Subject: Standing and walking trainer for our rehabilitation clinics

Hello,

We run a group of rehabilitation clinics and treat people after a stroke or a spinal injury. We want a powered standing and gait training frame: a wheeled machine that takes a seated patient, brings him to standing and then moves his legs through a walking pattern on the spot. Today this takes two or three therapists. We and our partner clinics would take 300 machines a year.

Patients are 150 to 190 cm tall and weigh up to 120 kg. Standing up should take no more than 20 seconds. The hip should swing through at least 35 degrees. The knee should bend by at least 40 degrees as the leg comes forward, and be straight when the leg carries weight. We need 25 strides a minute. Either foot may carry the whole patient. A patient may lean on one handle with 500 N, and a buckling knee may push forward with 400 N.

One person wheels the machine between rooms, through doors 900 mm wide in the clear. It may be 1,300 mm long and weigh 110 kg. It runs from a 230 V socket, with 750 W for the drives. Therapists must fit it to the next patient without tools, and they wipe the frame, seat and controls with disinfectant all day.

Many patients cannot feel their hands or legs, so finger gaps must follow ISO 13854 and the electrics IEC 60601-1. If the power fails or someone presses stop, nothing may drop, and staff must be able to free the patient without tools.

Our own technicians repair the machines at our expense, so wearing parts should be standard and within reach. We are looking for a middle-priced machine, not a research device.

We understand that you machine, weld, bend, cut and coat metal in house, and buy castings, mouldings, printed parts, rubber, upholstery and electronics from regular suppliers.

Kind regards,
Head of equipment, clinic group

**Design reasoning**

**What a patient does to the frame**

1. **Load cases.** 120 kg is 1,200 N. It acts on the seat at its rearmost setting, and on one foot tray during walking. The raised seat takes no share, because the patient then stands. To this come 500 N on a handle and 400 N on a shin.

**Walking without a floor**

2. **Trays on powered leg bars.** A treadmill needs a harness gantry taller than a 190 cm patient, and therapists still have to place the feet. Trays on leg bars move the feet themselves and fit between two columns.

3. **A crank, not a motor on the hip.** A reversing hip motor with a plain knee link gives the same knee angle on the way forward and on the way back, so the knee cannot bend in one and stay straight in the other. That motor would also have to hold 1,200 N × 0.876 m × sin 25° = 444 Nm. Separate knee motors add two drives, and cables that flex at every stride. So each motor turns a crank of 26 mm throw. A pair of three-eyed couplers on its pin swings the thigh and also moves a link to the knee. The hip swings from 15 degrees back to 25 forward, and the knee bends to 45.

4. **Torque.** With the whole patient on one tray, the crank needs an estimated 75 Nm under the leg bar, 138 Nm at the tray's end with the leg at its longest, and 57 Nm rms. The motor gives 1.1 Nm, or 2.7 at its peak. Through 4:1 at 97 per cent and a 25:1 worm at 70 per cent, that is 74 and 180 Nm, rounded down. The motor's 3,000 rpm become 30 strides a minute.

5. **Crank.** Shaft, web and pin are one piece of 42CrMo4. At the shaft's undercut, 29.2 mm across, an estimated 7.3 kN × 35.5 mm / 2,440 mm³ gives 106 MPa in bending. The 30 mm shaft has its own needle bearing beside the web, so less of the crank's side load reaches the gearbox.

6. **Hip.** Two 6204 bearings, 93 mm apart, carry the leg in an 8 mm steel drive plate and an 8 mm aluminium cheek plate. Weight alone loads the inner one with 1,200 × 150 / 93 = 1.9 kN. The linkage raises that to an estimated 6.1 kN.

7. **Leg.** Thigh and shank are S355 tubes, 50 × 30 mm, with 3 and 4 mm walls. The tray stands 107 mm inboard of the bar, which bends the solid 40 × 20 mm slider with 128 Nm: 24 MPa, or 58 with the weight at the strap. The knee has no motor. A 10 mm lever beside it takes the link 55 mm ahead of the joint.

**From sitting to standing**

8. **A swinging seat.** A telescopic column would need about 500 mm of stroke under a seat only 454 mm high. An L-shaped arm that pivots near the patient's knees lifts the seat through 85 degrees and follows the body's own path.

9. **Arm and actuator.** The arm is 40 × 30 × 3 mm tube on edge: 1,200 N × 400 mm / 3,640 mm³ = 132 MPa. The actuator's lever shrinks from 125 mm as the seat rises. The worst point is near 55 degrees, where 1,200 × 348 / 82 = 5.1 kN, against 6 kN rated. The 137 mm stroke at 9 mm/s takes 15 s.

**A frame that is open behind**

10. **Columns and base.** Each column is a hoop of 50 × 25 × 2 mm tube, 240 mm deep. A patient on one tray bends it sideways with 1,200 × 0.219 = 263 Nm: 39 MPa if both legs share it. A single tube would stand 78 MPa, but would give the drive plate's rear posts, 210 mm or more behind the front ones, nothing to stand on. The base is closed in front by a bow and open behind for transfer.

11. **Stability.** The front wheels stand 64 mm ahead of the grips, so weight on the handles cannot tip the frame. With the patient on the seat's rear edge and the castors turned forward, 1,200 N × 0.185 m = 222 Nm tips it backward. 85 kg balances that from 266 mm ahead of the castors, and columns and drives lie further ahead than that.

12. **Handles.** They are 25 mm tube with a 2 mm wall. 500 N at the grip's end, 271 mm from the foot, gives 176 MPa even if all of it is counted as bending.

**Fitting and protecting the patient**

13. **Hand settings.** Leg length has eight holes at 15 mm. The cuff slides 115 mm in height, but only 4 mm in width: with 25 mm it would pass the seat lift at an estimated 4 mm. That is the price of a lift between the knees. The seat moves 90 mm, and a 6 mm dog locks it in shear: 1,200 N / 28.3 mm² = 42 MPa.

14. **Fingers.** A folded floor and a drum-shaped shield on the thigh close the hip box from below. The link runs in a slot that keeps 25 mm free at both ends. The cuffs' slots stop them 133 − 76.5 − 31.25 = 25 mm beside the seat lift's pin. Their brackets end 87 − 59 = 28 mm beside its gear housing; with tips 21 mm longer, the right one would come within an estimated 14 mm.

15. **Stop and power cut.** The stop button opens two relays in series, and either one cuts all drives. Spring brakes hold the legs and a self-locking screw holds the seat. Red levers release both by hand. Under power, the seat moves only with both cranks at zero.

**Making 300 a year**

- No piece justifies a casting or moulding tool at this volume.
- Frame and legs: tube, sawn or bent, drilled in jigs, welded (but for the shanks) and powder coated.
- Plates, levers and brackets: cut by laser, then folded or bored. Both hip plates have bearing and spacer seats bored in one set-up, so that the bearings line up.
- Pins, shafts, hubs and housings: turned. Bearing seats on the shafts are ground.
- Thigh shields: sintered nylon, because a drum with a slot does not fold from sheet.
- Covers, cheek plates and spacers: aluminium, to save mass.
- Bolts through thin tube pass welded sleeves, so that they cannot crush it.
- Bought: gear motors, actuator, bearings, bushes, wheels, castors, touch screen, medical power supply, servo drivers, relays and hand control.

**Cables**

- One cable runs from the console to each hip box, and a thinner one to the actuator. None crosses a hip or knee.
- Mains leads are sheathed and kept at least 6 mm from low-voltage leads.

**Assembly and service**

1. Bolt bow, side frames and rear legs together, then the rails.
2. Press the crank pin's inner ring on before the main bearing, while the bare web can still rest on an anvil.
3. Build each hip drive on the bench and set it on its posts.
4. Build each leg on the bench, slide it on to the hip shaft, add the cheek plate and close the box.
5. Fit seat lift, seat and console, then the column covers.

The console's floor swings down on looped leads. Hip and crank bearings are catalogue sizes. The ball joints are staked: two are replaced together with the link, the third with the whole thigh.

**Check against the brief**

- Hip swing 35°: met, 40°. Knee 40°: met, 45°. Straight under load: met in mid-stance, missed at the change of legs, where the loaded knee is still bent by an estimated 10 to 35°.
- 25 strides a minute: met, 30.
- Standing up in 20 s: met, 15 s at the rated loaded speed.
- 120 kg on one foot or the seat: to be tested. The inner hip bearing's estimated 6.1 kN is close to its static rating of about 6.55 kN, so a 6304, rated at 7.8, has to replace it in a wider housing.
- Handle 500 N: to be tested at the four M5 rivet nuts; the tube sees 176 MPa. Shin 400 N: the bracket sees 400 × 104 / 236 = 176 MPa beside its bolt slots; the clamp's grip is to be tested.
- Door 900 mm: met, 814 mm, or about 885 with both castor pedals turned outward. Length 1,300 mm: met, 1,135 mm with the seat fully back.
- Mass 110 kg: I budgeted 85 kg. The pieces add up to an estimated 98, so my budget is missed but the limit holds; to be weighed, and pushed by one person.
- 230 V, 750 W: met; the supply is rated at 750 W.
- Leg length, cuff, seat depth and release without tools: met, by cam levers, thumb nuts, knobs and the red levers. Seat height: missed, since the rails are bolted to the columns. Nothing drops at a stop or power cut: to be tested.
- Wearing parts standard and within reach: missed for the three staked ball joints in each leg.
- ISO 13854: met at the link's slot, missed behind the knees, where the gap between thigh and shank closes to 17 mm, and ahead of them, where link and thigh come within 23 mm. It is also missed under the seat lift's lower strut: as the seat rises, the end of the actuator's guide tube closes to 552 − 543 = 9 mm and its gear housing to 552 − 547 = 5 mm, which needs a guard on both sides. Where the cuffs pass the seat lift, the drawn gap is just 25 mm; it is to be measured with the leg pressed inward, and the cuffs' slots must end further out by whatever the leg gives.
- IEC 60601-1 and disinfectant: to be tested.
- 150 to 190 cm: missed at the thigh. At 0.245 of body height it measures 368 to 466 mm, but the bar stays at 395, so it must telescope too, and the link with it. With the shank at its longest, the slider ends 69 mm above the floor, less than the 71 mm to be added, so the hip drives must also sit higher. The rest is to be tested: the shank adjusts, and the cuff's width does so by only 4 mm.
- Price: not costed; bought parts and our own hours have to be added up before release.

Two more weak spots remain. Only the seat and handles steady the trunk, so a patient who cannot hold himself upright needs a ceiling harness. The hip boxes are 372 mm apart, which is tight for broad patients. The clinics still have to tell us the greatest hip width they treat; if it is more, boxes and columns must move apart, for which the door leaves 86 mm, or about 15 with both castor pedals turned outward.

**What comes next**

The model below has none of these changes yet. All five hold up its release, and so do the other changes named above.

1. A padded trunk belt, closed by hand, on uprights from both columns. What a falling patient does to columns and balance has to be worked out.
2. A rubber gaiter over each knee and the link's lower end, to keep fingers out of both gaps. It has to end above the knee lever's lower bolt, where the cuff's strap leaves as little as 214 − 213.5 = 0.5 mm, and is to be tested at full bend and with the cuff at its highest.
3. Couplers and knee lever laid out anew, so that the knee is straight while its leg carries weight. Torque and bearing loads then change too.
4. Seat cushions of several thicknesses, changed by hand. How far they push the standing patient forward has to be worked out.
5. Circlips instead of staking at the ball joints. The eyes grow thicker, so the couplers must move apart.

design.py (build123d, millimetres) builds the pieces and their assembly, and ends with product, the parts list, where each made piece names the folder of its shop programs. Its other words: bodies: what moves as one, the first standing still; joins: how the copies of a body hold; joints: a tree, each at 0 in the pose drawn; stops: copies that meet at the end of a range; loops: pins that close a linkage; couples: gears, screws, belts and cables; rolls: how it runs on the floor; cables: drawn only; order: each copy with the way it comes from, and how far; show: about six seconds of the product at work; along: threaded on before the wire is fixed; carries: the load of its use; yearly: how many are made in a year; spec: the ratings, loads, sizes and flows of such a product; drives: what moves each axis; tools: tool points with their payload; unit: two parts of one bought reducer or screw. Part 1 of 5:

FILE: design.py
"""Powered standing and gait training frame: two crank-driven leg bars and a lifting seat in a wheeled tube frame."""

from math import acos, atan2, cos, hypot, pi, radians, sin, sqrt, tan

from build123d import *


X, Y, Z = Vector(1, 0, 0), Vector(0, 1, 0), Vector(0, 0, 1)
SIDES = (-1, 1)  # left and right, as seen from the console's side
UP = (Align.CENTER, Align.CENTER, Align.MIN)
DOWN = (Align.CENTER, Align.CENTER, Align.MAX)

# Shop standards
PITCH = {3: 0.5, 4: 0.7, 5: 0.8, 6: 1.0, 8: 1.25, 10: 1.5}  # ISO 261, coarse
CLEAR = {3: 3.4, 4: 4.5, 5: 5.5, 6: 6.6, 8: 9, 10: 11}  # ISO 273, medium
SLEEVE_D, SLEEVE_HOLE, WELD_CHAMFER = {8: 12, 10: 16}, {8: 12.2, 10: 16.2}, 1.2  # welded through a tube, so that its bolt cannot crush it
LEAD_IN = 0.5
PLAY, WELDED_PLAY = 0.5, 1  # endwise: between machined faces, and in welded or folded forks
SHEET, SHEET_R = 3, 3  # folded brackets and their inside radius
SKIN, COVER_HOLE = 1, 5  # covers, and the holes for their M4 screws
RIVET_NUT_D, RIVET_NUT_L = {4: 6, 5: 7}, 9  # in every thin wall that takes a screw
PIN_D, PIN_THREAD = 12, 10  # ISO 7379 shoulder screw 12, M10
BUSH_D, BUSH_L, BUSH_FLANGE_D, BUSH_FLANGE = 14, 17, 20, 1  # ISO 3547 flanged bush 12 x 14, PTFE on steel
STUD_WELD, WASHER_T = 2, 1.6  # the weld chamfer on a stud's back; ISO 7089 washers M6 and M8
KEY, KEY_SINK, KEY_TOP = 6, 3.5, 12.8  # DIN 6885 key 6 x 6 on a 20 shaft
SHAFT_D = 20
CRANK_D, CRANK_KEY, CRANK_KEY_SINK, CRANK_KEY_TOP = 30, (8, 7, 56), 4, 18.3  # DIN 6885 key 8 x 7 on a 30 shaft
PANEL_THREAD, PANEL_HOLE = 16, 16.2  # M16 x 1.5 sockets, glands and switches
SOCKET_THREAD, SOCKET_HOLE = 25, 25.2  # M25 x 1.5, behind an M23 hybrid socket

# Base
TUBE_W, TUBE_D, WALL = 50, 25, 2
FRAME_X = 365
FRAME_IN, FRAME_OUT = FRAME_X - TUBE_W / 2, FRAME_X + TUBE_W / 2
BASE_TOP = 140
BASE_Z, BASE_UNDER = BASE_TOP - TUBE_D / 2, BASE_TOP - TUBE_D
SILL_FRONT, SILL_REAR = -135, 260
BOW_REACH = 205
BOW_R = 75  # the tightest that this tube takes on edge
BOW_PATH = [(-FRAME_X, 0, 0), (-FRAME_X, -BOW_REACH, 0), (FRAME_X, -BOW_REACH, 0), (FRAME_X, 0, 0)]
REAR_LEG_L = 376
SPLICE_T, SPLICE_L, SPLICE_LAP, SPLICE_PLAY = 4, 70, 18, 0.4
SPLICE_HALF = TUBE_D / 2 + 0.15  # inside, from the tube's middle
TIE_LEAD_IN, LEG_LEAD_IN = 1.5, 1
TIE_BED_W, TIE_BED = 46, 0.5  # milled under the leg, whose masked end then has 0.64 of play in the coated socket
TIE_W, TIE_LAP = 56, 70  # closes a rear splice to a box, and runs on under the sill
SPLICE_BOLTS = (13, 39)  # from the sill's end
SPLICE_OUT = TUBE_W / 2 + SPLICE_PLAY + SPLICE_T
WHEEL_D, WHEEL_W, WHEEL_Y = 75, 32, -268
FORK_T, FORK_W, FORK_RAKE, FORK_H = 4, 44, 28, 96
CASTOR_Y, CASTOR_TRAIL = 610, 25
CASTOR_BOSS_D, CASTOR_BOSS_H, CASTOR_PILOT, CASTOR_THREAD = 25, 14, 16, 18
CASTOR_TOP = BASE_UNDER - CASTOR_BOSS_H
PLUG_CAP = 4

# Columns
COLUMN_DEPTH, COLUMN_TOP, COLUMN_R = 240, 1135, 50
COLUMN_H = COLUMN_TOP - BASE_TOP - TUBE_D / 2
COLUMN_LEGS = (TUBE_D / 2, COLUMN_DEPTH - TUBE_D / 2)
COLUMN_PATH = [(0, COLUMN_LEGS[0], 0), (0, COLUMN_LEGS[0], COLUMN_H), (0, COLUMN_LEGS[1], COLUMN_H), (0, COLUMN_LEGS[1], 0)]
CROWN_R = COLUMN_R + TUBE_D / 2
CROWN = Vector(0, CROWN_R, COLUMN_TOP - CROWN_R)  # centre of the front bend
HOLE_X, HOLE_PITCH, HOLE_LOW, HOLE_COUNT = 355, 60, 485, 7
COLUMN_HOLES = [HOLE_LOW + k * HOLE_PITCH for k in range(HOLE_COUNT)]
COVER_INSET = 3
COVER_ROWS = (165, 460, 770)
COVER_CORNER = COLUMN_R * sin(radians(45))
COVER_SCREWS = [(y, z) for y in COLUMN_LEGS for z in COVER_ROWS] + [(y, CROWN.Z + COVER_CORNER) for y in (CROWN_R - COVER_CORNER, COLUMN_DEPTH - CROWN_R + COVER_CORNER)]
BRACE_OUT, BRACE_KNEE, BRACE_SLOPE, BRACE_R, BRACE_TRIM = 102.5, 230, 40, 60, 10
BRACE_PATH = [(0, 0, 0), (0, 0, BRACE_KNEE), (0, BRACE_OUT + BRACE_TRIM, BRACE_KNEE + (BRACE_OUT + BRACE_TRIM) * tan(radians(BRACE_SLOPE)))]
HANDLE_D, HANDLE_SLOPE, HANDLE_RISE, HANDLE_GRIP, HANDLE_R = 25, 25, 226, 177, 50
HANDLE_PATH = [(0, 0, 0), (0, 0, HANDLE_RISE), (HANDLE_GRIP, 0, HANDLE_RISE)]
HANDLE_FLANGE_T, HANDLE_FLANGE_W, HANDLE_FLANGE_ARC, HANDLE_SCREW_X, HANDLE_SCREW_ARC = 5, 48, 25, 16, 18
PULL_D, PULL_OUT, PULL_H, PULL_R, PULL_Z = 22, 60, 135, 33, 985
PULL_PATH = [(0, 0, -PULL_H / 2), (0, PULL_OUT, -PULL_H / 2), (0, PULL_OUT, PULL_H / 2), (0, 0, PULL_H / 2)]

# Rails and outrigger
RAIL_H, RAIL_D, RAIL_WALL, RAIL_REACH, RAIL_R = 40, 30, 3, 133, 52
RAIL_Z = (567, 692)
RAIL_PATH = [(-FRAME_X, 0, 0), (-FRAME_X, -RAIL_REACH, 0), (FRAME_X, -RAIL_REACH, 0), (FRAME_X, 0, 0)]
RAIL_PLATE_T, RAIL_PLATE_W, RAIL_PLATE_Z = 10, 46, (535, 740)
RAIL_BOLTS = (COLUMN_HOLES[2], COLUMN_HOLES[4])  # rails and seat lift may be bolted one or two holes higher
RAIL_SCREW_Z = COLUMN_HOLES[1]  # from behind, under the lower rail's end
RAIL_BACK = -RAIL_PLATE_T - RAIL_REACH + RAIL_D / 2
FLANGE_W, FLANGE_T, FLANGE_BOLTS, PLATE_R = 84, 10, (60, 19), 5
STRUT, STRUT_WALL, STRUT_SLOPE, STRUT_TIP = 30, 3, 23, 30
STRUT_Y = RAIL_BACK + FLANGE_T
UPPER_STRUT_L = (RAIL_Z[1] - RAIL_Z[0] - STRUT / 2) / sin(radians(STRUT_SLOPE))

# Seat lift
PIVOT = Vector(0, 200, RAIL_Z[0])
LIFT_ANGLE = 85
LIFT_FORK_T, LIFT_FORK_GAP, LIFT_FORK_W, LIFT_FORK_DEPTH, LIFT_FORK_R = 5, 42, 50, 28, 6
LIFT_GRIP = LIFT_FORK_GAP + 2 * LIFT_FORK_T + WELDED_PLAY
LIFT_BOSS_D, LIFT_BOSS_L = 30, LIFT_FORK_GAP - 2 * BUSH_FLANGE - WELDED_PLAY
STRUT_COPE = 7  # the tube's corners stop short of the boss's middle
LOWER_STRUT_L = PIVOT.Y - STRUT_Y - STRUT_COPE
ARM_RAKE, ARM_DROP, ARM_REACH, ARM_R = 15, 195, 496, 60
ARM_H = 40  # the rails' tube on edge: 132 MPa with 1200 N on the seat at its rearmost
ARM_WAY = Vector(0, sin(radians(ARM_RAKE)), -cos(radians(ARM_RAKE)))
ARM_PATH = [tuple(ARM_WAY * (LIFT_FORK_DEPTH + LIFT_FORK_T)), (0, ARM_DROP * tan(radians(ARM_RAKE)), -ARM_DROP), (0, ARM_REACH, -ARM_DROP)]
LEVER_L, LEVER_ANGLE = 125, 15
LUG_T, LUG_R, CLEVIS_D, PIN_HEAD = 6, 12, 10, 3
LUG_X = (STRUT + LUG_T) / 2
CLEVIS_GRIP = STRUT + 2 * LUG_T + WELDED_PLAY
BASE_EYE = Vector(0, STRUT_Y + LUG_R, 531)
ROD_EYE = PIVOT + Vector(0, 0, -LEVER_L).rotate(Axis.X, -LEVER_ANGLE)
ACTUATOR_L = (ROD_EYE - BASE_EYE).length
ACTUATOR_WAY = (ROD_EYE - BASE_EYE).normalized()
STROKE = (PIVOT + (ROD_EYE - PIVOT).rotate(Axis.X, LIFT_ANGLE) - BASE_EYE).length - ACTUATOR_L
ROD_D, EYE_W = 22, 29
GUIDE_TUBE, GUIDE_END, RELEASE_Y, RELEASE_L = (38, 32), 242, 95, 70  # the quick release lies under the guide tube
RELEASE_ROD = [(5, 3.3), (8, 1)]  # a release lever's pull rod and its head, inside the unit
LIFT_MOTOR, LIFT_MOTOR_D = Vector(25, 46, -112), 64  # the middle of its lower end, from the base eye
LIFT_GEARS = (LIFT_MOTOR.Y - LIFT_MOTOR_D / 2, LIFT_MOTOR.Y + LIFT_MOTOR_D / 2)  # the gear housing ends ahead of the cuffs' swing
CABLE_CLIP, CLIP_RISE = Vector(140, RAIL_BACK, RAIL_Z[0]), 5.5
CLIP_WAY = (-Z).rotate(Axis.Y, 22)
SEAT = Vector(0, 600, PIVOT.Z - ARM_DROP)  # raised, its lower edge stays behind the thighs' swing
SEAT_W, SEAT_L, SEAT_R, SEAT_EDGE = 190, 250, 40, 12
SEAT_BOARD, SEAT_FOAM, SEAT_VINYL, T_NUT_D = 12, 45, 1, 7.5
SEAT_PLATE_W, SEAT_PLATE_L, SEAT_PLATE_T, SEAT_SCREWS = 150, 190, 3, (120, 160)
SLEEVE_L, SLEEVE_PLAY, SLEEVE_W = 90, 0.6, 76
SEAT_UNDER = ARM_H / 2 + SLEEVE_PLAY
SEAT_TRAVEL, WELD_NUT_H, KNOB_STUD = 45, 6.5, 50
DOG_D, DOG_L, DOG_HOLE, SEAT_PITCH = 6, 10, 6.5, 15  # the stud's dog point pins the arm's top wall to the seat plate, in shear: 42 MPa under 1200 N
DOG_SEAT = 6.2  # in the seat plate: it takes the load before the stud bends
KNOB_TURNS = (9, 44)  # until the seat is free, and until the knob is off

# Legs
LEG_X = 253
HIP, KNEE = Vector(0, 235, 1025), Vector(0, 235, 630)
THIGH_L = HIP.Z - KNEE.Z
HUB_D, HUB_X = 40, (219, 280)
THIGH_D, THIGH_WALL = 30, 3  # 44 MPa a stride at the ear pad's weld
THIGH_FRONT = HIP.Y - THIGH_D / 2
THIGH_COPES = (15, 10)  # the tube's corners stop short of the hip and the knee
KNEE_GAP, KNEE_LEVER_T, KNEE_PLATE_T, KNEE_PLATE_W = 54, 10, 6, 30
KNEE_IN, KNEE_OUT = LEG_X - KNEE_GAP / 2 - KNEE_LEVER_T, LEG_X + KNEE_GAP / 2 + KNEE_PLATE_T
KNEE_LEVER_Y, KNEE_ARM_H, KNEE_THROAT_R, KNEE_EDGE = (-30, 25), 42, 34, 19  # beside the upper bolt: 116 MPa at most under 1200 N, 84 a stride
KNEE_BOSS_D, KNEE_BOSS_L = 32, KNEE_GAP - 2 * BUSH_FLANGE - PLAY
KNEE_BOLTS = (35, 75)  # below the knee
KNEE_PLATE_DROP = KNEE_BOLTS[1] + KNEE_PLATE_W / 2
SHANK_BOLT_D, SHANK_BOLT_HEAD, SHANK_THREAD = 18, (24, 2), 12  # fitted bolts carry the knee's moment into the shank, which has no weld
KNEE_SPIGOT_D, KNEE_SPIGOT_L, SPIGOT_PLAY = 14, 3.5, 0.03  # in the outer plate
SHANK_RING_D, SHANK_RING_T = 25, (KNEE_GAP - TUBE_W) / 2  # DIN 988
KNEE_STUD = KNEE + Vector(0, -55, 25)
SHANK_TOP, SHANK_END = 610, 229
SHANK_D, SHANK_WALL = 30, 4  # 55 MPa a stride below the knee
SLIDER_W, SLIDER_D, SLIDER_R, SLIDER_TOP, TRAY_Z = 40, 20, 3, 375, 146
LENGTH_PIN_Z, LENGTH_PITCH, LENGTH_STEPS, LENGTH_HOLE = 256, 15, (-3, 4), 6.5
LENGTH_RANGE = (-LENGTH_STEPS[1] * LENGTH_PITCH, -LENGTH_STEPS[0] * LENGTH_PITCH)
LINER_T, LINER_W, LINER_L, STOP_Z, STOP_HEAD, STOP_SLOT, STOP_THREAD = 0.5, 14, 80, 335, 7, 8, 9
FOOT_X, FOOT_BRACKET_T, FOOT_SCREW_X, FOOT_SCREW_Y = 146, 12, 37, -10
TURNED_SCREW_Y = -45  # on these holes the tray stands turned round: its wall cups the heel, the ankle is under the cuff, and the strap crosses the forefoot
TENON_OUT, TENON_PLAY = 5, 0.2  # the slider passes through the bracket, and is welded above and below
SLIDER_END = TRAY_Z - FOOT_BRACKET_T - TENON_OUT
FOOT_BRACKET_Y, FOOT_NECK_Y = (-60, 55), (-22, 22)  # under the tray, and round the slider
FOOT_WINDOW, FOOT_WINDOW_Y = 46, (-30, -2.5)  # its width, and the centres of its ends
FOOT_NOSE_Y, FOOT_NOSE_R, FOOT_HOLLOW_X, FOOT_HOLLOW_R = -90, 14, 56, 30  # a nose carries the forefoot of the turned tray
TRAY_W, TRAY_TOE, TRAY_HEEL, TOE_WALL_H, TOE_WALL_T = 124, 147, 165, 30, 2
EAR_FROM, EAR_TO, EAR_H = -35, 115, 57  # the ears overlap the wall, so that the sole is ribbed all along
STRAP_W, STRAP_T, STRAP_Y, STRAP_Z, STRAP_TOP = 50, 3, 76, 29, 82
STRAP_LAP, TAPE_T = 80, 2  # the ends close with hook-and-loop tape
CUFF = Vector(135, 230, 442)
CUFF_SIZE, CUFF_T, CUFF_PAD_T, CUFF_H, CUFF_CORE = 75, 2, 8, 140, 30  # half the width outside; the corners' centres from the middle
CUFF_PLATE_T, CUFF_PLATE_H, CUFF_WING, CUFF_RIVET_Z, RIVET_HOLE = 2, 100, 10, 35, 5.2
CUFF_STRAP_W, CUFF_STRAP_T = 38, 1.5
BUCKLE_Y, BUCKLE_REACH, BUCKLE_BAR, BUCKLE_W, BUCKLE_T = 70.5, 27, 5, 46, 10  # behind the calf; its bars from its middle
BRACKET_T, BRACKET_R, BRACKET_Z, BRACKET_H, BRACKET_TIP, BRACKET_END = 6, 10, 458, 46, 87, 205  # the tip stays 28 beside the lift's gear housing
BRACKET_BACK = CUFF.Y - CUFF_SIZE - CUFF_PLATE_T
SADDLE_X, SADDLE_END, SADDLE_LOW, SADDLE_LIP, SADDLE_PLAY = LEG_X - TUBE_W / 2, 165, 412, 22, 0.5  # it passes the knee lever by 2
CLAMP_PAD_D = 48  # brings the lever's force to the tube's side walls
SADDLE_BOLTS, CLINCH_HOLE = (176, 193), 8.7
SHANK_FRONT, SHANK_BACK = KNEE.Y - SHANK_D / 2, KNEE.Y + SHANK_D / 2
CAM_BOLT, CAM_THREAD = 48, 20
CLAMP_Z, CUFF_HEIGHT_RANGE, CUFF_SLOT = 435, (-10, 105), 7
CUFF_WIDTH_RANGE = (-2, 2)  # the slot ends where a cuff still leaves 25 beside the lift's pin (ISO 13854)

# Hip drive
CRANK = Vector(0, 145, 1040)
THROW, CRANK_PHASE = 26, 2
CRANK_WAY = Y.rotate(Axis.X, CRANK_PHASE)
CRANK_PIN = CRANK + CRANK_WAY * THROW
EAR_PIN, LINK_TOP = Vector(0, 183, 968), Vector(0, 142, 1018)
LINK_L, LINK_W, BAR_T = (LINK_TOP - KNEE_STUD).length, 34, 8
LINK_NECK, LINK_TAPER = 18, 130  # the link is a strut between ball joints, and tapers from its middle to both eyes
EYE_R, LINK_X = 17, 234  # link and ear lie in one plane, between two couplers
JOINT_D, JOINT_W, BALL_D, BALL_W = 22, 7, 18, 10  # ISO 12240-1 spherical plain bearing GE 12 C
STAKE_LIP, STAKE_CIRCLE, STAKE_GROOVE = 0.5, 24.5, 0.46  # a groove pressed in each face of an eye turns a lip over the bearing's ring
COUPLER_T, COUPLER_R, COUPLER_EYE_R, COUPLER_PIN_L, LOW_HEAD = 6, 27, 14, 20, 3
COUPLER_HALF = BALL_W / 2 + COUPLER_T
PIN_BORE, PIN_RACE, PIN_BEARING_D, PIN_LIP = 20, 25, 37, 32  # needle bearing NA 4904-2RS: 7.3 kN at most, against C0 = 22
MAIN_RACE, MAIN_BEARING_D, MAIN_LIP = 35, 47, 42  # needle bearing NA 4906-2RS: 12 kN at most, against C0 = 32
NEEDLE_INNER_W, NEEDLE_OUTER_W, NEEDLE_PLAY, RACE_FIT = 18, 17, 0.1, 0.01  # both; their journals are k5, and the worm wheel's seat is g5
PIN_JOURNAL, PIN_SCREW, PIN_WASHER = NEEDLE_INNER_W - PLAY, 12, (6.4, 25, 2)  # short, so that the screw clamps the inner ring
PIN_SHOULDER = LINK_X + NEEDLE_INNER_W / 2
PIN_SEAT = (NEEDLE_OUTER_W - BALL_W) / 2 + NEEDLE_PLAY  # in each coupler
SHAFT_CLIP, SHAFT_NOSE = (28.6, 1.5), 2.5  # DIN 471 30: groove and thickness
EAR_ROOT, EAR_PAD_T, EAR_PAD_W, EAR_PAD_LAP, EAR_PAD_X = (-28, 22), 6, 46, 5, 249
CRANK_X, CRANK_T, CRANK_WEB, CRANK_WEB_R = 250, 15, (58, 38), 1  # its inner face; the web keeps the section of the bar
WEB_OFFSET = (CRANK_WEB[0] - CRANK_WEB[1]) / 2
RELIEF_R, RELIEF_SINK = 1.5, 0.4  # round undercuts where the journals meet their shoulders
STUD_SEAT, STUD_COLLAR, STUD_FIT, STUD_THREAD, STUD_RELIEF = 18, 26, 0.04, 12, 2.5  # the collar is wider than the link's eye
JOURNAL_D, JOURNAL_L = PIN_D - 0.02, BALL_W - PLAY  # short, so that the nut clamps the ball
LINK_WASHER_T, CLIP_T, STUD_NOSE = 4, 1.2, 3
KNEE_STUD_COLLAR = LINK_X - BALL_W / 2 - (LEG_X - KNEE_GAP / 2)
KNEE_STUD_L = KNEE_LEVER_T + KNEE_STUD_COLLAR + JOURNAL_L + STUD_RELIEF + STUD_THREAD
SHANK_BOLT_L = SHANK_BOLT_HEAD[1] + KNEE_LEVER_T + KNEE_GAP + KNEE_SPIGOT_L + STUD_RELIEF + SHANK_THREAD
PLATE_T, DRIVE_X, CHEEK_X = 8, 281, 210  # their inner faces
DRIVE_OUT = DRIVE_X + PLATE_T
PLATE_Y, PLATE_CORNER = (5, 305), 14
CHEEK_HOLES = [(60, 1086), (275, 1070)]  # hold it while it is bored
PILOT_D, PILOT_PLAY, PILOT_L = 56, 0.04, 6
BEARING_D, BEARING_W, BEARING_FIT, RING_D, RING_BORE = 47, 14, 0.02, 27, 20.5  # 6204
HOUSING_D, HOUSING_BORE, HOUSING_CIRCLE = 83, 41, 70
RING_L = HUB_X[0] - CHEEK_X - 0.3  # short, so that the nut sets the bearings' play
SLIDING_SEAT, PRESS_SEAT = SHAFT_D - 0.02, SHAFT_D + 0.01  # f6 and k5
HIP_NUT_H, HIP_THREAD, HIP_PITCH, HIP_RELIEF, HIP_HEAD = 6, 6.5, 1, 2, 4  # DIN 981 KM4, M20 x 1
TAB_T, TAB_SLOT, TAB_SINK, TAB_SLOT_L = 1, 4.2, 1.5, 11  # DIN 5406 MB4
HIP_SHAFT_END = CHEEK_X - BEARING_W - HIP_THREAD - HIP_RELIEF / 2
HIP_SHAFT_L = DRIVE_OUT + BEARING_W - HIP_SHAFT_END
HIP_KEY_X, HIP_KEY = 250, (KEY, KEY, 40)
MAGNET_D, MAGNET_H, MAGNET_SEAT = 6, 3, 6.1
HOLDER_D, HOLDER_L, STEM_D, STEM_L = 12, 7, 8, 8  # keeps the magnet away from the steel of the crank shaft
POST_D, POST_THREAD = 20, 18
POSTS = [(15, 1082), (225, 1082), (15, 985), (COLUMN_LEGS[1], 935)]
POST_FOOT_L, POST_FOOT_T, POST_ROOT_R = 110, 8, 25  # the lower rear post's foot lies behind the motor
SPACERS = [POSTS[0], POSTS[1], (287, 1043)]  # the rear one lies above the hip floor's roof
HIP_SPACER_D = 32  # the two beside the hip carry the inner bearing's load
SPIGOT_D, SPIGOT_L, SPIGOT_BORE, POST_PILOT = 12, 4, 8.5, 3  # spacers and upper posts stand in holes that are reamed with the bearings' seats
SPACER_L = DRIVE_X - CHEEK_X - PLATE_T
GEAR_W, GEAR_R, GEAR_CENTRES, GEAR_CIRCLE, GEAR_PILOT = 78, 48, 50, 76, 3
WORM_RATIO, PLANET_RATIO, SUN_D, PLANET_W, CARRIER_T = 25, 4, 12, 12, 5
QUILL_D, QUILL_L, QUILL_BEARING, QUILL_SEAL, WHEEL_ROOM = 40, GEAR_W + 2 * GEAR_PILOT, (68, 15), (52, 7), 26  # the wheel's hollow shaft runs in two 6008
GEAR_X = DRIVE_OUT + GEAR_W / 2
MOTOR_D, MOTOR_TOP, MOTOR_SEAM, MOTOR_END = 76, -72, -202, -240  # from the crank's axis
WORM_BEARINGS = (30, -40, MOTOR_TOP - 14, MOTOR_SEAM + 2)
CAP_Z, CAP_BOSS_D, CAP_BOSS_H, CAP_PLUG_D, CAP_PLUG_L, BRAKE_LEVER_L = (MOTOR_SEAM + MOTOR_END) / 2, 24, 2, 16, 3, 50
QUILL_X, WHEEL_SEAT = DRIVE_OUT - GEAR_PILOT, QUILL_L + 0.2
MAIN_X = QUILL_X - NEEDLE_INNER_W
MAIN_HOUSING_D, MAIN_HOUSING_T, MAIN_PILOT = 94, 14.5, 4.5
CRANK_END = QUILL_X + WHEEL_SEAT + SHAFT_CLIP[1] + 0.1 + SHAFT_NOSE
BOARD_T, BOARD_CORNER = 1.6, 2
ANGLE_BOARD, ANGLE_GAP, ANGLE_PLUG = (120, 22), 17, -51
ANGLE_HOLES, ANGLE_HOLE = [(s * GEAR_CIRCLE / 2, 0) for s in SIDES], 6.4
ANGLE_WAY = Y.rotate(Axis.X, 45)
BOX_X, BOX_OUT, BOX_Y, BOX_Z, BOX_R, BOX_SEAM = 186, FRAME_IN - 1, (2, 309), (912, 1105), 15, 0.2
PLATE_LOW, PLATE_TOP = BOX_Z[0] + SKIN, BOX_Z[1] - SKIN
STAY, STAY_L = (292, 945), 20  # holds the cover's outer wall
BOX_STEP = (DRIVE_OUT + STAY_L + SKIN, COLUMN_DEPTH + 2)  # behind the column the box steps in, and leaves 44 beside the rear handle
SHIELD_R, SHIELD_W, SHIELD_T, SHIELD_LAP, SHIELD_TILT = 150, 54, 3, 6, 16  # a finger guard; its rim stays above the floor with the thigh swung back
SHIELD_SCREW, SHIELD_LUG, LINK_SLOT, LINK_SLOT_END = 139, 9, 10, 22  # the screw from the hip; the slot ends so far ahead of the thigh's middle
GUARD_X, GUARD_Y = 222, (28, 133.5)  # where the floor opens for the link, which leaves 25 free at both ends (ISO 13854), and for the shield
GUARD_FOOT, GUARD_RAKE, GUARD_GAP = 198, 25, 3  # the partition's front edge lies along the thigh's back, swung forward
GUARD_SCREWS = [(DRIVE_X + PLATE_T / 2, 28), (DRIVE_X + PLATE_T / 2, 125), (CHEEK_X + PLATE_T / 2, 290)]
BOX_SCREWS = [(x + PLATE_T / 2, y) for x in (CHEEK_X, DRIVE_X) for y in (120, 190)]
GLAND = Vector(323, BOX_Y[0], 950)

# Console, in its own frame: x across, y down the slope from its rear wall, z up from its underside
SLOPE = 24
CONSOLE = Pos(0, -TUBE_W, 1029) * Rot(-SLOPE, 0, 0)
CONSOLE_W, CONSOLE_DEPTH, CONSOLE_R, CONSOLE_TAIL = 790, 165, 65, 22
RIM_X, RIM_Y = (CONSOLE_W - TUBE_D) / 2, TUBE_D / 2 - CONSOLE_DEPTH
RIM_PATH = [(-RIM_X, CONSOLE_TAIL, 0), (-RIM_X, RIM_Y, 0), (RIM_X, RIM_Y, 0), (RIM_X, CONSOLE_TAIL, 0)]
RIM_Z, RIM_TOP = SKIN + TUBE_W / 2, SKIN + TUBE_W
RIM_WALL = 1.5
TOP_T, TOP_INSET, TOP_LIP = 1.5, 4, 18
ARM_X, ARM_L, CAP_T, CAP_L, CONSOLE_BOLTS = FRAME_OUT - TUBE_D / 2, 128, 2, 54, (921, 983)
ARM_TOP = CONSOLE.position.Z - TUBE_W / 2 * tan(radians(SLOPE)) + (SKIN - CAP_T) / cos(radians(SLOPE))
RIM_SCREWS = [(x, RIM_Y) for x in (-308, 0, 308)] + [(s * RIM_X, -50) for s in SIDES]
LIP_SCREWS = [(x, -11) for x in (-340, 0, 340)]
SCREEN, SCREEN_Y, SCREEN_STUDS = (165, 100), -76, (182, 80)
GASKET_W, GASKET_T, GASKET_GAP, SCREEN_FLANGE = 4.5, 2, 1.6, 2  # squeezed by a fifth
STOP_AT, ROCKER_AT, ROCKER_CUT = (-308, -100), (-315, -42), (30, 22)
INLET_AT, HANDSET_SOCKET_AT, EARTH_AT = (-171, -116), (178, -81), (-140, -122)
HIP_SOCKET_X, LIFT_SOCKET, EARTH_X = 140, 312, -200  # in the rear wall
HIP_SOCKETS = [s * HIP_SOCKET_X for s in SIDES]
SUPPLY, SUPPLY_Y, SUPPLY_SCREWS = (232, 81, 31), -66, (194, 65)
DRIVER, DRIVER_X, DRIVER_Y, DRIVER_SCREWS = (56, 84, 20), 247, -79, 96
RELAY, RELAYS_AT = (30, 40, 28), [(300, -92), (336, -92)]
FUSES, FUSES_AT, LIFT_FUSE, LIFT_FUSE_AT, FUSE_SCREWS = (56, 28, 24), (-85, -123), (44, 16, 20), (80, -123), 32
CONTROLLER, CONTROLLER_AT, CONTROLLER_HOLES, STANDOFF_L = (90, 110), (168, -80), (80, 100), 20
BOARD_PLUGS = {"supply": (35, -6), "stop relay": (35, 11), "lift": (35, 33), "screen": (-39, -6), "left driver": (-39, -30), "right driver": (39, -30), "stop button": (-20, -49), "relay coils": (2, -49), "hand control": (24, -49)}
LOOM_Z, POWER_Z = 45, STANDOFF_L + BOARD_T + 4.4  # the power plugs lie flat, and their leads leave sideways
HANDSET, HANDSET_AT = (50, 160, 18), Vector(FRAME_OUT + SKIN, 125, 920)
COIL_FROM, COIL_TO, COIL_R, COIL_PITCH, CORD_D = Vector(326, -60, 365), Vector(341, -52, 755), 7, 6, 4.5
COIL_L = COIL_PITCH * round((COIL_TO - COIL_FROM).length / COIL_PITCH)
COIL = Plane(COIL_FROM, x_dir=X.cross(COIL_TO - COIL_FROM).cross(COIL_FROM - COIL_TO), z_dir=COIL_TO - COIL_FROM)
HANDSET_TOP = HANDSET_AT + Vector(2 + HANDSET[2] / 2, 0, HANDSET[1] / 2)
CORD_TAIL = [(362, -44, 790), (398, -50, 926), (404, -20, 1020), (404, 85, 1050)]
PLUG_REACH, PLUG_LEG = 18, 22
HIP_PLUG_REACH, HIP_PLUG_LEG = 24, 32


def at(point, way=Z, across=None):
    """A place whose z points along way, and whose x along across."""
    return Plane(point, x_dir=across, z_dir=way).location


def grid(width, length, centre=(0, 0)):
    return [(centre[0] + a * width / 2, centre[1] + b * length / 2) for a in SIDES for b in SIDES]


def bolt_circle(centre, diameter):
    """Four places (y, z) round an axis along x."""
    return grid(diameter / sqrt(2), diameter / sqrt(2), (centre.Y, centre.Z))


def crown_way(angle):
    """Outward from the column's front bend, angle above the level."""
    return Vector(0, -cos(radians(angle)), sin(radians(angle)))


def tube_section(plane, width, depth, wall=WALL):
    with BuildSketch(plane) as section:
        RectangleRounded(width, depth, 2 * wall)
        RectangleRounded(width - 2 * wall, depth - 2 * wall, wall, mode=Mode.SUBTRACT)
    return section.sketch


def pipe_section(plane, diameter):
    with BuildSketch(plane) as section:
        Circle(diameter / 2)
        Circle(diameter / 2 - WALL, mode=Mode.SUBTRACT)
    return section.sketch


def centre_line(corners, radius):
    with BuildLine() as line:
        FilletPolyline(*corners, radius=radius)
    return line.wire()


def outline(plane, eyes):
    """Circles (x, y, radius) joined by their tangents, anticlockwise; a negative radius is a hollow."""
    runs = []
    for (ax, ay, ar), (bx, by, br) in zip(eyes, eyes[1:] + eyes[:1]):
        turn = atan2(by - ay, bx - ax) - acos((ar - br) / hypot(bx - ax, by - ay))
        out = Vector(cos(turn), sin(turn))
        runs.append((Vector(ax, ay) + out * ar, Vector(bx, by) + out * br))
    with BuildSketch(plane) as shape:
        with BuildLine():
            for (start, end), (following, _) in zip(runs, runs[1:] + runs[:1]):
                Line(start, end)
                if (following - end).length > 1e-6:
                    TangentArc(end, following, tangent=end - start)
        make_face()
    return shape.sketch


def folded(plane, corners, thick, radius):
    """The edge of a strip folded along a middle line; radius is the inside one, or a list with one for each fold."""
    points = [Vector(*c) for c in corners]
    ways = [(b - a).normalized() for a, b in zip(points, points[1:])]
    lefts = [Z.cross(w) for w in ways]
    mitres = [lefts[0], *[(a + b) / (1 + a.dot(b)) for a, b in zip(lefts, lefts[1:])], lefts[-1]]
    radii = radius if isinstance(radius, list) else [radius] * (len(points) - 2)
    with BuildSketch(plane) as strip:
        Polygon(*[p - m * thick / 2 for p, m in zip(points, mitres)], *[p + m * thick / 2 for p, m in zip(points, mitres)][::-1], align=None)
        for point, mitre, before, after, r in zip(points[1:], mitres[1:], ways, ways[1:], radii):
            inward = mitre * thick / 2 * (1 if before.cross(after).Z > 0 else -1)
            fillet(strip.vertices().sort_by_distance(point - inward)[0], r + thick)
            fillet(strip.vertices().sort_by_distance(point + inward)[0], r)
    return strip.sketch


def half_section(outside, inside=(), edge=LEAD_IN):
    """Half a turned piece: outside and inside are steps (diameter, length) from z = 0; its ends are chamfered."""
    def wall(steps, inward):
        points, z = [], 0
        for diameter, length in steps:
            points += [(diameter / 2, z), (diameter / 2, z + length)]
            z += length
        (first, _), (last, _) = points[0], points[-1]
        start = [(first - inward, 0), (first, edge)] if edge and first else [points[0]]
        end = [(last, z - edge), (last - inward, z)] if edge and last else [points[-1]]
        return start + points[1:-1] + end

    with BuildSketch(Plane.XZ) as half:
        Polygon(*wall(outside, edge), *wall(inside or [(0, sum(length for _, length in outside))], -edge)[::-1], align=None)
    return half.sketch


def drill(points, way, diameter, depth, mouth=0, far_mouth=0):
    """Holes from points along way; mouth and far_mouth are the depths of 90 degree countersinks."""
    with Locations(*[at(p, way) for p in points]):
        Cylinder(diameter / 2, depth, align=UP, mode=Mode.SUBTRACT)
        if mouth:
            Cone(diameter / 2 + mouth, diameter / 2, mouth, align=UP, mode=Mode.SUBTRACT)
        if far_mouth:
            with Locations((0, 0, depth)):
                Cone(diameter / 2, diameter / 2 + far_mouth, far_mouth, align=DOWN, mode=Mode.SUBTRACT)


def ream(points, way, diameter, depth):
    drill(points, way, diameter, depth, LEAD_IN, LEAD_IN)


def countersink(points, way, size, depth):
    drill(points, way, CLEAR[size], depth, (2.24 * size - CLEAR[size]) / 2)  # for ISO 10642


def sleeve_seats(points, way, size, depth):
    """Through a tube, with a weld chamfer on both faces; the welds are dressed flush."""
    drill(points, way, SLEEVE_HOLE[size], depth, WELD_CHAMFER, WELD_CHAMFER)


def tap_blind(points, way, size, depth):
    """A thread of that depth, in a hole drilled three pitches deeper."""
    core, bottom = round(size - PITCH[size] + 0.01, 1) / 2, depth + 3 * PITCH[size]
    with Locations(*[at(p, way) for p in points]):
        Cylinder(size / 2, depth, align=UP, mode=Mode.SUBTRACT)
        Cylinder(core, bottom, align=UP, mode=Mode.SUBTRACT)
        with Locations((0, 0, bottom)):
            Cone(core, 0, core * tan(radians(31)), align=UP, mode=Mode.SUBTRACT)


def slot(plane, start, end, width):
    with BuildSketch(plane) as opening:
        SlotCenterPoint(((start[0] + end[0]) / 2, (start[1] + end[1]) / 2), end, width)
    return opening.sketch


def travel_slot(plane, start, end, pin, width):
    """A slot in which a pin runs from start to end, and stops there."""
    short = (Vector(*end) - Vector(*start)).normalized() * (width - pin) / 2
    return slot(plane, tuple(Vector(*start) + short)[:2], tuple(Vector(*end) - short)[:2], width)


def shaft_keyway(floor, middle, key):
    """For a round-ended key (width, height, length), on the +x side of a shaft along z."""
    width, high, length = key
    extrude(slot(Plane.YZ.offset(floor), (0, middle - (length - width) / 2), (0, middle + (length - width) / 2), width), high, mode=Mode.SUBTRACT)


# Base


def make_sill():
    with BuildPart() as sill:
        extrude(tube_section(Plane.XZ, TUBE_W, TUBE_D), SILL_REAR - SILL_FRONT, dir=Y)
        drill([(0, y - SILL_FRONT, TUBE_D / 2) for y in (-BRACE_OUT, *COLUMN_LEGS)], -Z, CLEAR[5], WALL)  # vents
    return sill.part


def make_splice():
    """A channel that is welded on the sill's end at y = 0, and takes the bow or a rear leg."""
    side, top = SPLICE_OUT - SPLICE_T / 2, SPLICE_HALF + SPLICE_T / 2
    with BuildPart() as splice:
        extrude(folded(Plane.XZ.offset(SPLICE_LAP), [(-side, -SPLICE_HALF), (-side, top), (side, top), (side, -SPLICE_HALF)], SPLICE_T, SPLICE_T), SPLICE_L, dir=Y)
        drill([(-SPLICE_OUT, y, 0) for y in SPLICE_BOLTS], X, CLEAR[8], 2 * SPLICE_OUT)
    return splice.part


def make_splice_tie():
    """It takes the pull of a rear leg into the sill's lower wall; the sill ends at y = 0."""
    with BuildPart() as tie:
        with BuildSketch():
            with Locations((0, -TIE_LAP)):
                RectangleRounded(TIE_W, TIE_LAP + SPLICE_L - SPLICE_LAP, SHEET_R, align=(Align.CENTER, Align.MIN))
        extrude(amount=-SPLICE_T)
        extrude(slot(Plane.XY, (0, 0), (0, SPLICE_L - SPLICE_LAP), TIE_BED_W), -TIE_BED, mode=Mode.SUBTRACT)
        split(bisect_by=Plane((0, SPLICE_L - SPLICE_LAP - TIE_LEAD_IN, 0), z_dir=-Y - Z))
    return tie.part


def make_bow():
    with BuildPart() as bow:
        sweep(tube_section(Plane.XZ.shift_origin(BOW_PATH[0]), TUBE_W, TUBE_D), centre_line(BOW_PATH, BOW_R))
        for s in SIDES:
            sleeve_seats([(s * FRAME_OUT, -y, 0) for y in SPLICE_BOLTS], -s * X, 8, TUBE_W)
    return bow.part


def make_fork_plate():
    with BuildPart() as plate:
        extrude(outline(Plane.YZ, [(0, 0, FORK_W / 2), (FORK_RAKE + FORK_W / 2 - SHEET_R, FORK_H - SHEET_R, SHEET_R), (FORK_RAKE - FORK_W / 2 + SHEET_R, FORK_H - SHEET_R, SHEET_R)]), FORK_T / 2, both=True)
        drill([(-FORK_T / 2, 0, 0)], X, CLEAR[10], FORK_T)
    return plate.part


def make_rear_leg():
    with BuildPart() as leg:
        extrude(tube_section(Plane.XZ, TUBE_W, TUBE_D), REAR_LEG_L, dir=Y)
        split(bisect_by=Plane((0, LEG_LEAD_IN, TUBE_D / 2), z_dir=Y - Z))
        sleeve_seats([(-TUBE_W / 2, y, 0) for y in SPLICE_BOLTS], X, 8, TUBE_W)
        drill([(0, CASTOR_Y - SILL_REAR, -TUBE_D / 2)], Z, CASTOR_PILOT, TUBE_D)
    return leg.part


def make_castor_boss():
    """Its pilot is welded in both walls of the leg."""
    with BuildPart() as boss:
        revolve(half_section([(CASTOR_BOSS_D, CASTOR_BOSS_H), (CASTOR_PILOT - 0.4, TUBE_D)]), Axis.Z)
        tap_blind([(0, 0, 0)], Z, 10, CASTOR_THREAD)
    return boss.part


# Columns


def make_column(side):
    foot = Vector(FRAME_X, 0, BASE_TOP)
    with BuildPart() as column:
        sweep(tube_section(Plane(COLUMN_PATH[0]), TUBE_W, TUBE_D), centre_line(COLUMN_PATH, COLUMN_R))
        sleeve_seats([Vector(HOLE_X, 0, z) - foot for z in COLUMN_HOLES], Y, 8, TUBE_D)
        sleeve_seats([Vector(ARM_X, 0, z) - foot for z in CONSOLE_BOLTS], Y, 10, TUBE_D)
        drill([Vector(FRAME_OUT, y, z) - foot for y, z in COVER_SCREWS], -X, RIVET_NUT_D[4], WALL + 1)
        for a in SIDES:
            way = crown_way(HANDLE_SLOPE + a * HANDLE_SCREW_ARC)
            drill([CROWN + way * CROWN_R + X * b * HANDLE_SCREW_X - Z * BASE_TOP for b in SIDES], -way, RIVET_NUT_D[5], WALL + 1)
        if side < 0:
            mirror(about=Plane.YZ, mode=Mode.REPLACE)
    return column.part


def make_brace():
    with BuildPart() as brace:
        sweep(tube_section(Plane.XY, TUBE_W, TUBE_D), centre_line(BRACE_PATH, BRACE_R))
        split(bisect_by=Plane((0, BRACE_OUT, 0), z_dir=-Y))
    return brace.part


def make_bolt_sleeve(size, length):
    with BuildPart() as sleeve:
        Cylinder(SLEEVE_D[size] / 2, length, align=UP)
        Hole(CLEAR[size] / 2)
    return sleeve.part


def make_column_cover():
    front, rear, low, crown = COVER_INSET + SHEET_R, COLUMN_DEPTH - COVER_INSET - SHEET_R, BASE_UNDER + COVER_INSET + SHEET_R - BASE_TOP, CROWN.Z - BASE_TOP
    with BuildPart() as cover:
        extrude(outline(Plane.YZ, [(front, low, SHEET_R), (rear, low, SHEET_R), (COLUMN_DEPTH - CROWN_R, crown, CROWN_R - COVER_INSET), (CROWN_R, crown, CROWN_R - COVER_INSET)]), SKIN / 2, both=True)
        drill([(-SKIN / 2, y, z - BASE_TOP) for y, z in COVER_SCREWS], X, COVER_HOLE, SKIN)
    return cover.part


def make_grab_handle():
    with BuildPart() as handle:
        sweep(pipe_section(Plane.XY, HANDLE_D), centre_line(HANDLE_PATH, HANDLE_R))
    return handle.part


def make_handle_flange():
    """Rolled to the column's bend, whose centre is the origin; the handle stands on it along z."""
    with BuildPart() as flange:
        with BuildSketch(Plane.XZ.rotated((HANDLE_FLANGE_ARC, 0, 0))):
            with Locations((0, CROWN_R + HANDLE_FLANGE_T / 2)):
                Rectangle(HANDLE_FLANGE_W, HANDLE_FLANGE_T)
        revolve(axis=Axis((0, 0, 0), -X), revolution_arc=2 * HANDLE_FLANGE_ARC)
        for a in SIDES:
            way = Z.rotate(Axis.X, a * HANDLE_SCREW_ARC)
            drill([way * (CROWN_R + HANDLE_FLANGE_T) + X * b * HANDLE_SCREW_X for b in SIDES], -way, CLEAR[5], HANDLE_FLANGE_T + 1)
    return flange.part


def make_rear_handle():
    with BuildPart() as handle:
        sweep(pipe_section(Plane.XZ.shift_origin(PULL_PATH[0]), PULL_D), centre_line(PULL_PATH, PULL_R))
        drill([(0, PULL_OUT - PULL_D / 2, 0)], Y, 3, WALL + 1)  # vent
    return handle.part


# Rails and outrigger


def make_rail():
    with BuildPart() as rail:
        sweep(tube_section(Plane.XZ.shift_origin(RAIL_PATH[0]), RAIL_D, RAIL_H, RAIL_WALL), centre_line(RAIL_PATH, RAIL_R))
        sleeve_seats([(x, -RAIL_REACH - RAIL_D / 2, z) for x, z in grid(*FLANGE_BOLTS)], Y, 8, RAIL_D)
    return rail.part


def make_rail_plate():
    low, high = RAIL_PLATE_Z
    with BuildPart() as plate:
        with BuildSketch(Plane.XZ):
            RectangleRounded(RAIL_PLATE_W, high - low, PLATE_R, align=(Align.CENTER, Align.MIN))
            with Locations(*[(HOLE_X - FRAME_X, z - low) for z in RAIL_BOLTS]):
                Circle(CLEAR[8] / 2, mode=Mode.SUBTRACT)
            with Locations((HOLE_X - FRAME_X, RAIL_SCREW_Z - low)):
                Circle(8 / 2, mode=Mode.SUBTRACT)
        extrude(amount=RAIL_PLATE_T / 2, both=True)
    return plate.part


def make_strut_flange():
    with BuildPart() as flange:
        with BuildSketch(Plane.XZ):
            RectangleRounded(FLANGE_W, RAIL_H, PLATE_R)
            with Locations(*grid(*FLANGE_BOLTS)):
                Circle(CLEAR[8] / 2, mode=Mode.SUBTRACT)
            Circle(CLEAR[8] / 2, mode=Mode.SUBTRACT)  # vent
        extrude(amount=FLANGE_T)
    return flange.part


def make_lower_strut():
    with BuildPart() as strut:
        extrude(tube_section(Plane.XZ, STRUT, STRUT, STRUT_WALL), LOWER_STRUT_L, dir=Y)
        drill([(-STRUT / 2, PIVOT.Y - STRUT_Y, 0)], X, LIFT_BOSS_D, STRUT)
    return strut.part


def make_upper_strut():
    with BuildPart() as strut:
        extrude(tube_section(Plane.XZ.offset(STRUT), STRUT, STRUT, STRUT_WALL), STRUT + UPPER_STRUT_L + STRUT_TIP, dir=Y)
        split(bisect_by=Plane((0, 0, 0), z_dir=Y.rotate(Axis.X, STRUT_SLOPE)))
        split(bisect_by=Plane((0, UPPER_STRUT_L, 0), z_dir=Z.rotate(Axis.X, STRUT_SLOPE)))
    return strut.part


def make_pivot_boss(diameter, length):
    with BuildPart() as boss:
        revolve(half_section([(diameter, length)], [(BUSH_D, length)]), Axis.Z)
    return boss.part


def make_lift_boss():
    return make_pivot_boss(LIFT_BOSS_D, LIFT_BOSS_L)

def make_base_lug():
    top = PIVOT.Z + STRUT / 4 - BASE_EYE.Z - SHEET_R
    with BuildPart() as lug:
        extrude(outline(Plane.YZ, [(0, 0, LUG_R), (LUG_R - SHEET_R, top, SHEET_R), (SHEET_R - LUG_R, top, SHEET_R)]), LUG_T / 2, both=True)
        ream([(-LUG_T / 2, 0, 0)], X, CLEVIS_D, LUG_T)
    return lug.part


def headed_pin(diameter, grip, groove, clip):
    with BuildPart() as pin:
        revolve(half_section([(2 * groove, PIN_HEAD), (diameter, grip), (groove, clip + 0.05), (diameter, STUD_NOSE)]), Axis.Z)
    return pin.part


def make_clevis_pin():
    return headed_pin(CLEVIS_D - 0.2, CLEVIS_GRIP, 8, 1)  # groove for DIN 6799 8


def make_lift_pin():
    """Head and clip are low, so that the cuffs pass."""
    return headed_pin(PIN_D - 0.04, LIFT_GRIP, 10, CLIP_T)  # groove for DIN 6799 10


# Lift arm and seat


def make_lift_fork():
    """The pivot is the x axis; the web lies toward -z."""
    side, web = (LIFT_FORK_GAP + LIFT_FORK_T) / 2, -LIFT_FORK_DEPTH - LIFT_FORK_T / 2
    r, low = LIFT_FORK_W / 2, -LIFT_FORK_DEPTH - LIFT_FORK_T
    with BuildPart() as fork:
        extrude(folded(Plane.XZ, [(-side, r), (-side, web), (side, web), (side, r)], LIFT_FORK_T, LIFT_FORK_R), r, both=True)
        extrude(outline(Plane.YZ, [(0, 0, r), (-r, low, 0), (r, low, 0)]), LIFT_FORK_GAP, both=True, mode=Mode.INTERSECT)
        ream([(-side - LIFT_FORK_T / 2, 0, 0)], X, PIN_D, LIFT_FORK_GAP + 2 * LIFT_FORK_T)
    return fork.part


def make_lift_arm():
    middle = SEAT.Y - PIVOT.Y
    with BuildPart() as arm:
        sweep(tube_section(Plane(ARM_PATH[0], x_dir=X, z_dir=ARM_WAY), STRUT, ARM_H, STRUT_WALL), centre_line(ARM_PATH, ARM_R))
        extrude(travel_slot(Plane.XY.offset(-ARM_DROP - ARM_H / 2), (0, middle - SEAT_TRAVEL), (0, middle + SEAT_TRAVEL), 8, CLEAR[8]), STRUT_WALL, mode=Mode.SUBTRACT)
        drill([(0, middle + y, ARM_H / 2 - ARM_DROP) for y in range(-SEAT_TRAVEL, SEAT_TRAVEL + 1, SEAT_PITCH)], -Z, DOG_HOLE, STRUT_WALL)
    return arm.part


def make_arm_lug():
    """The pivot is the x axis; the arm runs toward -z."""
    eye = Vector(0, 0, -LEVER_L).rotate(Axis.X, -LEVER_ANGLE - ARM_RAKE)
    with BuildPart() as lug:
        extrude(outline(Plane.YZ, [(eye.Y, eye.Z, LUG_R + 2), (0, eye.Z - 35, LUG_T), (0, eye.Z + 50, LUG_T)]), LUG_T / 2, both=True)
        ream([eye - X * LUG_T / 2], X, CLEVIS_D, LUG_T)
    return lug.part


def make_seat_sleeve():
    side, low, high = STRUT / 2 + SLEEVE_PLAY + SHEET / 2, -(ARM_H + SHEET) / 2, SEAT_UNDER - SHEET / 2
    with BuildPart() as sleeve:
        extrude(folded(Plane.XZ, [(-SLEEVE_W / 2, high), (-side, high), (-side, low), (side, low), (side, high), (SLEEVE_W / 2, high)], SHEET, SHEET_R), SLEEVE_L / 2, both=True)
        drill([(0, 0, low - SHEET / 2)], Z, CLEAR[8], SHEET)
    return sleeve.part


def make_seat_plate():
    with BuildPart() as plate:
        with BuildSketch():
            RectangleRounded(SEAT_PLATE_W, SEAT_PLATE_L, SEAT_EDGE)
            with Locations(*grid(*SEAT_SCREWS)):
                Circle(CLEAR[6] / 2, mode=Mode.SUBTRACT)
            Circle(DOG_SEAT / 2, mode=Mode.SUBTRACT)
        extrude(amount=SEAT_PLATE_T)
    return plate.part


def seat_block(inset, height, edge=0):
    with BuildPart() as block:
        with BuildSketch():
            RectangleRounded(SEAT_W - 2 * inset, SEAT_L - 2 * inset, SEAT_R - inset)
        extrude(amount=height)
        if edge:
            fillet(block.edges().group_by(Axis.Z)[-1], edge)
    return block.part


def make_seat_board():
    with BuildPart() as board:
        add(seat_block(SEAT_VINYL, SEAT_BOARD))
        drill([(x, y, 0) for x, y in [*grid(*SEAT_SCREWS), (0, 0)]], Z, T_NUT_D, SEAT_BOARD)  # for M6 T-nuts and the knob's dog point
    return board.part


def make_seat_foam():
    return seat_block(SEAT_VINYL, SEAT_FOAM, SEAT_EDGE)


def make_seat_cover():
    with BuildPart() as cover:
        add(seat_block(0, SEAT_BOARD + SEAT_FOAM + SEAT_VINYL, SEAT_EDGE + SEAT_VINYL))
        add(seat_block(SEAT_VINYL, SEAT_BOARD + SEAT_FOAM, SEAT_EDGE), mode=Mode.SUBTRACT)
    return cover.part


# Hip drive


def make_post(pilot=0):
    with BuildPart() as post:
        revolve(half_section([(SPIGOT_D - 0.2, pilot)] * bool(pilot) + [(POST_D, FRAME_IN - DRIVE_OUT)]), Axis.Z)
        tap_blind([(0, 0, 0)], Z, 8, POST_THREAD)
    return post.part


def make_pilot_post():
    return make_post(POST_PILOT)


def make_rear_post():
    """Its long foot is welded along both corners of the column's leg, and so bears on the tube's side walls."""
    half, end, r, sole = POST_D / 2, POST_FOOT_L / 2, POST_ROOT_R, FRAME_IN - DRIVE_OUT
    instep = sole - POST_FOOT_T
    flank = [(half, 0, 0), (half + r, instep - r, -r), (end, instep, 0), (end, sole, 0)]
    with BuildPart() as post:
        extrude(outline(Plane.XZ, flank + [(-x, z, radius) for x, z, radius in flank[::-1]]), half, both=True)
        tap_blind([(0, 0, 0)], Z, 8, POST_THREAD)
    return post.part


def make_plate_spacer(diameter=POST_D):
    """One spigot slips into the cheek plate, the other is pressed into the drive plate."""
    with BuildPart() as spacer:
        revolve(half_section([(SPIGOT_D - SPIGOT_PLAY, SPIGOT_L), (diameter, SPACER_L), (SPIGOT_D + STUD_FIT, SPIGOT_L)], [(SPIGOT_BORE, SPACER_L + 2 * SPIGOT_L)]), Axis.Z)
    return spacer.part


def make_hip_spacer():
    return make_plate_spacer(HIP_SPACER_D)


def through_plate(points, diameter, mouth=0):
    """Holes (y, z) through a hip plate, whose origin is on the hip's axis."""
    drill([(-PLATE_T / 2, y - HIP.Y, z - HIP.Z) for y, z in points], X, diameter, PLATE_T, mouth, mouth)


def hip_plate(eyes):
    """What drive plate and cheek plate share: the housing's bore and screws, the spacers' seats, and the cover's screws."""
    with BuildPart() as plate:
        extrude(outline(Plane.YZ, [(y - HIP.Y, z - HIP.Z, r) for y, z, r in eyes]), PLATE_T / 2, both=True)
        through_plate([(HIP.Y, HIP.Z)], PILOT_D, LEAD_IN)
        through_plate(bolt_circle(HIP, HOUSING_CIRCLE), 6)
        through_plate(SPACERS, SPIGOT_D, LEAD_IN)
        tap_blind([(0, y - HIP.Y, PLATE_TOP - HIP.Z) for _, y in BOX_SCREWS[:2]], -Z, 4, 9)
    return plate.part


def make_drive_plate(side):
    """It is also the outer wall of the room in which crank and thigh move."""
    r = PLATE_CORNER
    (front, rear), low, top = PLATE_Y, PLATE_LOW + 2, PLATE_TOP - r
    with BuildPart() as plate:
        add(hip_plate([(front + r, PLATE_LOW + r, r), (rear - 2, low, 2), (rear - r, top, r), (front + r, top, r)]))
        tap_blind([(0, y - HIP.Y, PLATE_LOW - HIP.Z) for _, y in GUARD_SCREWS[:2]], Z, 4, 9)
        through_plate([(CRANK.Y, CRANK.Z)], PILOT_D, LEAD_IN)
        through_plate([POSTS[2]], CLEAR[8])
        through_plate(bolt_circle(CRANK, GEAR_CIRCLE), CLEAR[6])
        through_plate([STAY], 4)
        countersink([Vector(-PLATE_T / 2, *POSTS[3]) - HIP], X, 8, PLATE_T)
        if side < 0:
            mirror(about=Plane.YZ, mode=Mode.REPLACE)
    return plate.part


def make_cheek_plate():
    """It arches over the couplers' nuts, and reaches down to the hip floor's rear screw."""
    r, foot = PLATE_CORNER, GUARD_SCREWS[2][1]
    front, rear, top, low = PLATE_Y[0] + r, PLATE_Y[1] - r, PLATE_TOP - r, PLATE_LOW + 2
    with BuildPart() as plate:
        add(hip_plate([(front, SPACERS[0][1] - 2, r), (CRANK.Y + 5, CRANK.Z, -36), (HIP.Y, HIP.Z, 45), (foot - 26, 958, -16), (foot - 8, low, 2), (foot + 8, low, 2), (rear, top, r), (front, top, r)]))
        tap_blind([(0, foot - HIP.Y, PLATE_LOW - HIP.Z)], Z, 4, 9)
        through_plate(CHEEK_HOLES, CLEAR[8])
    return plate.part


def make_bearing_housing():
    with BuildPart() as housing:
        revolve(half_section([(PILOT_D - PILOT_PLAY, PILOT_L), (HOUSING_D, BEARING_W)], [(HOUSING_BORE, PILOT_L), (BEARING_D - BEARING_FIT, BEARING_W)]), Axis.Z)  # N7 for a 6204
        face = PILOT_L + BEARING_W
        drill([(x, y, face) for x, y in bolt_circle(Vector(), HOUSING_CIRCLE)], -Z, CLEAR[6], BEARING_W)
    return housing.part


def make_crank_housing():
    """It carries the crank's own bearing, close to the web, and shares the gearbox's bore and screws."""
    length = MAIN_HOUSING_T + MAIN_PILOT
    with BuildPart() as housing:
        revolve(half_section([(MAIN_HOUSING_D, MAIN_HOUSING_T), (PILOT_D - PILOT_PLAY, MAIN_PILOT)], [(MAIN_LIP, length - NEEDLE_OUTER_W), (MAIN_BEARING_D - BEARING_FIT, NEEDLE_OUTER_W)]), Axis.Z)  # N7 for an NA 4906
        countersink([(x, y, 0) for x, y in bolt_circle(Vector(), GEAR_CIRCLE)], Z, 6, MAIN_HOUSING_T)
    return housing.part


def make_hip_shaft():
    seat = HIP_SHAFT_L - HIP_THREAD - HIP_RELIEF - BEARING_W
    with BuildPart() as shaft:
        revolve(half_section([(SHAFT_D, HIP_THREAD), (18.4, HIP_RELIEF), (SLIDING_SEAT, seat), (PRESS_SEAT, BEARING_W), (RING_D, HIP_HEAD)]), Axis.Z)  # M20 x 1, then the seats for two 6204
        extrude(slot(Plane.YZ.offset(SHAFT_D / 2 - TAB_SINK), (0, 0), (0, TAB_SLOT_L - TAB_SLOT / 2), TAB_SLOT), TAB_SINK, mode=Mode.SUBTRACT)
        shaft_keyway(SHAFT_D / 2 - KEY_SINK, HIP_KEY_X - HIP_SHAFT_END, HIP_KEY)
    return shaft.part


def make_hip_ring():
    with BuildPart() as ring:
        revolve(half_section([(RING_D, RING_L)], [(RING_BORE, RING_L)]), Axis.Z)
    return ring.part


def welded_stud(diameter, seat, *steps):
    """Pressed in until its back is flush, and welded there; steps (diameter, length) follow the seat."""
    with BuildPart() as stud:
        revolve(half_section([(diameter + STUD_FIT, seat), *steps]), Axis.Z)
        Cylinder(diameter, STUD_WELD, align=UP, mode=Mode.SUBTRACT)
        Cone((diameter + STUD_FIT) / 2 - STUD_WELD, (diameter + STUD_FIT) / 2, STUD_WELD, align=UP)
    return stud.part


def make_main_journal():
    """From the web's inner face at z = 0: a shoulder, the needle bearing's tight seat, then the worm wheel's sliding one."""
    seat, (groove, clip) = CRANK_D - RACE_FIT, SHAFT_CLIP
    with BuildPart() as journal:
        revolve(half_section([(MAIN_RACE, MAIN_X - CRANK_X), (CRANK_D + RACE_FIT, NEEDLE_INNER_W - PLAY), (seat, PLAY + WHEEL_SEAT), (groove, clip + 0.1), (seat, SHAFT_NOSE)]), Axis.Z)
    return journal.part


def make_pin_journal():
    """From the web's inner face at z = CRANK_T: a shoulder, then the seat of the couplers' needle bearing."""
    with BuildPart() as journal:
        revolve(half_section([(PIN_RACE, CRANK_T + CRANK_X - PIN_SHOULDER), (PIN_BORE + RACE_FIT, PIN_JOURNAL)]), Axis.Z)
    return journal.part
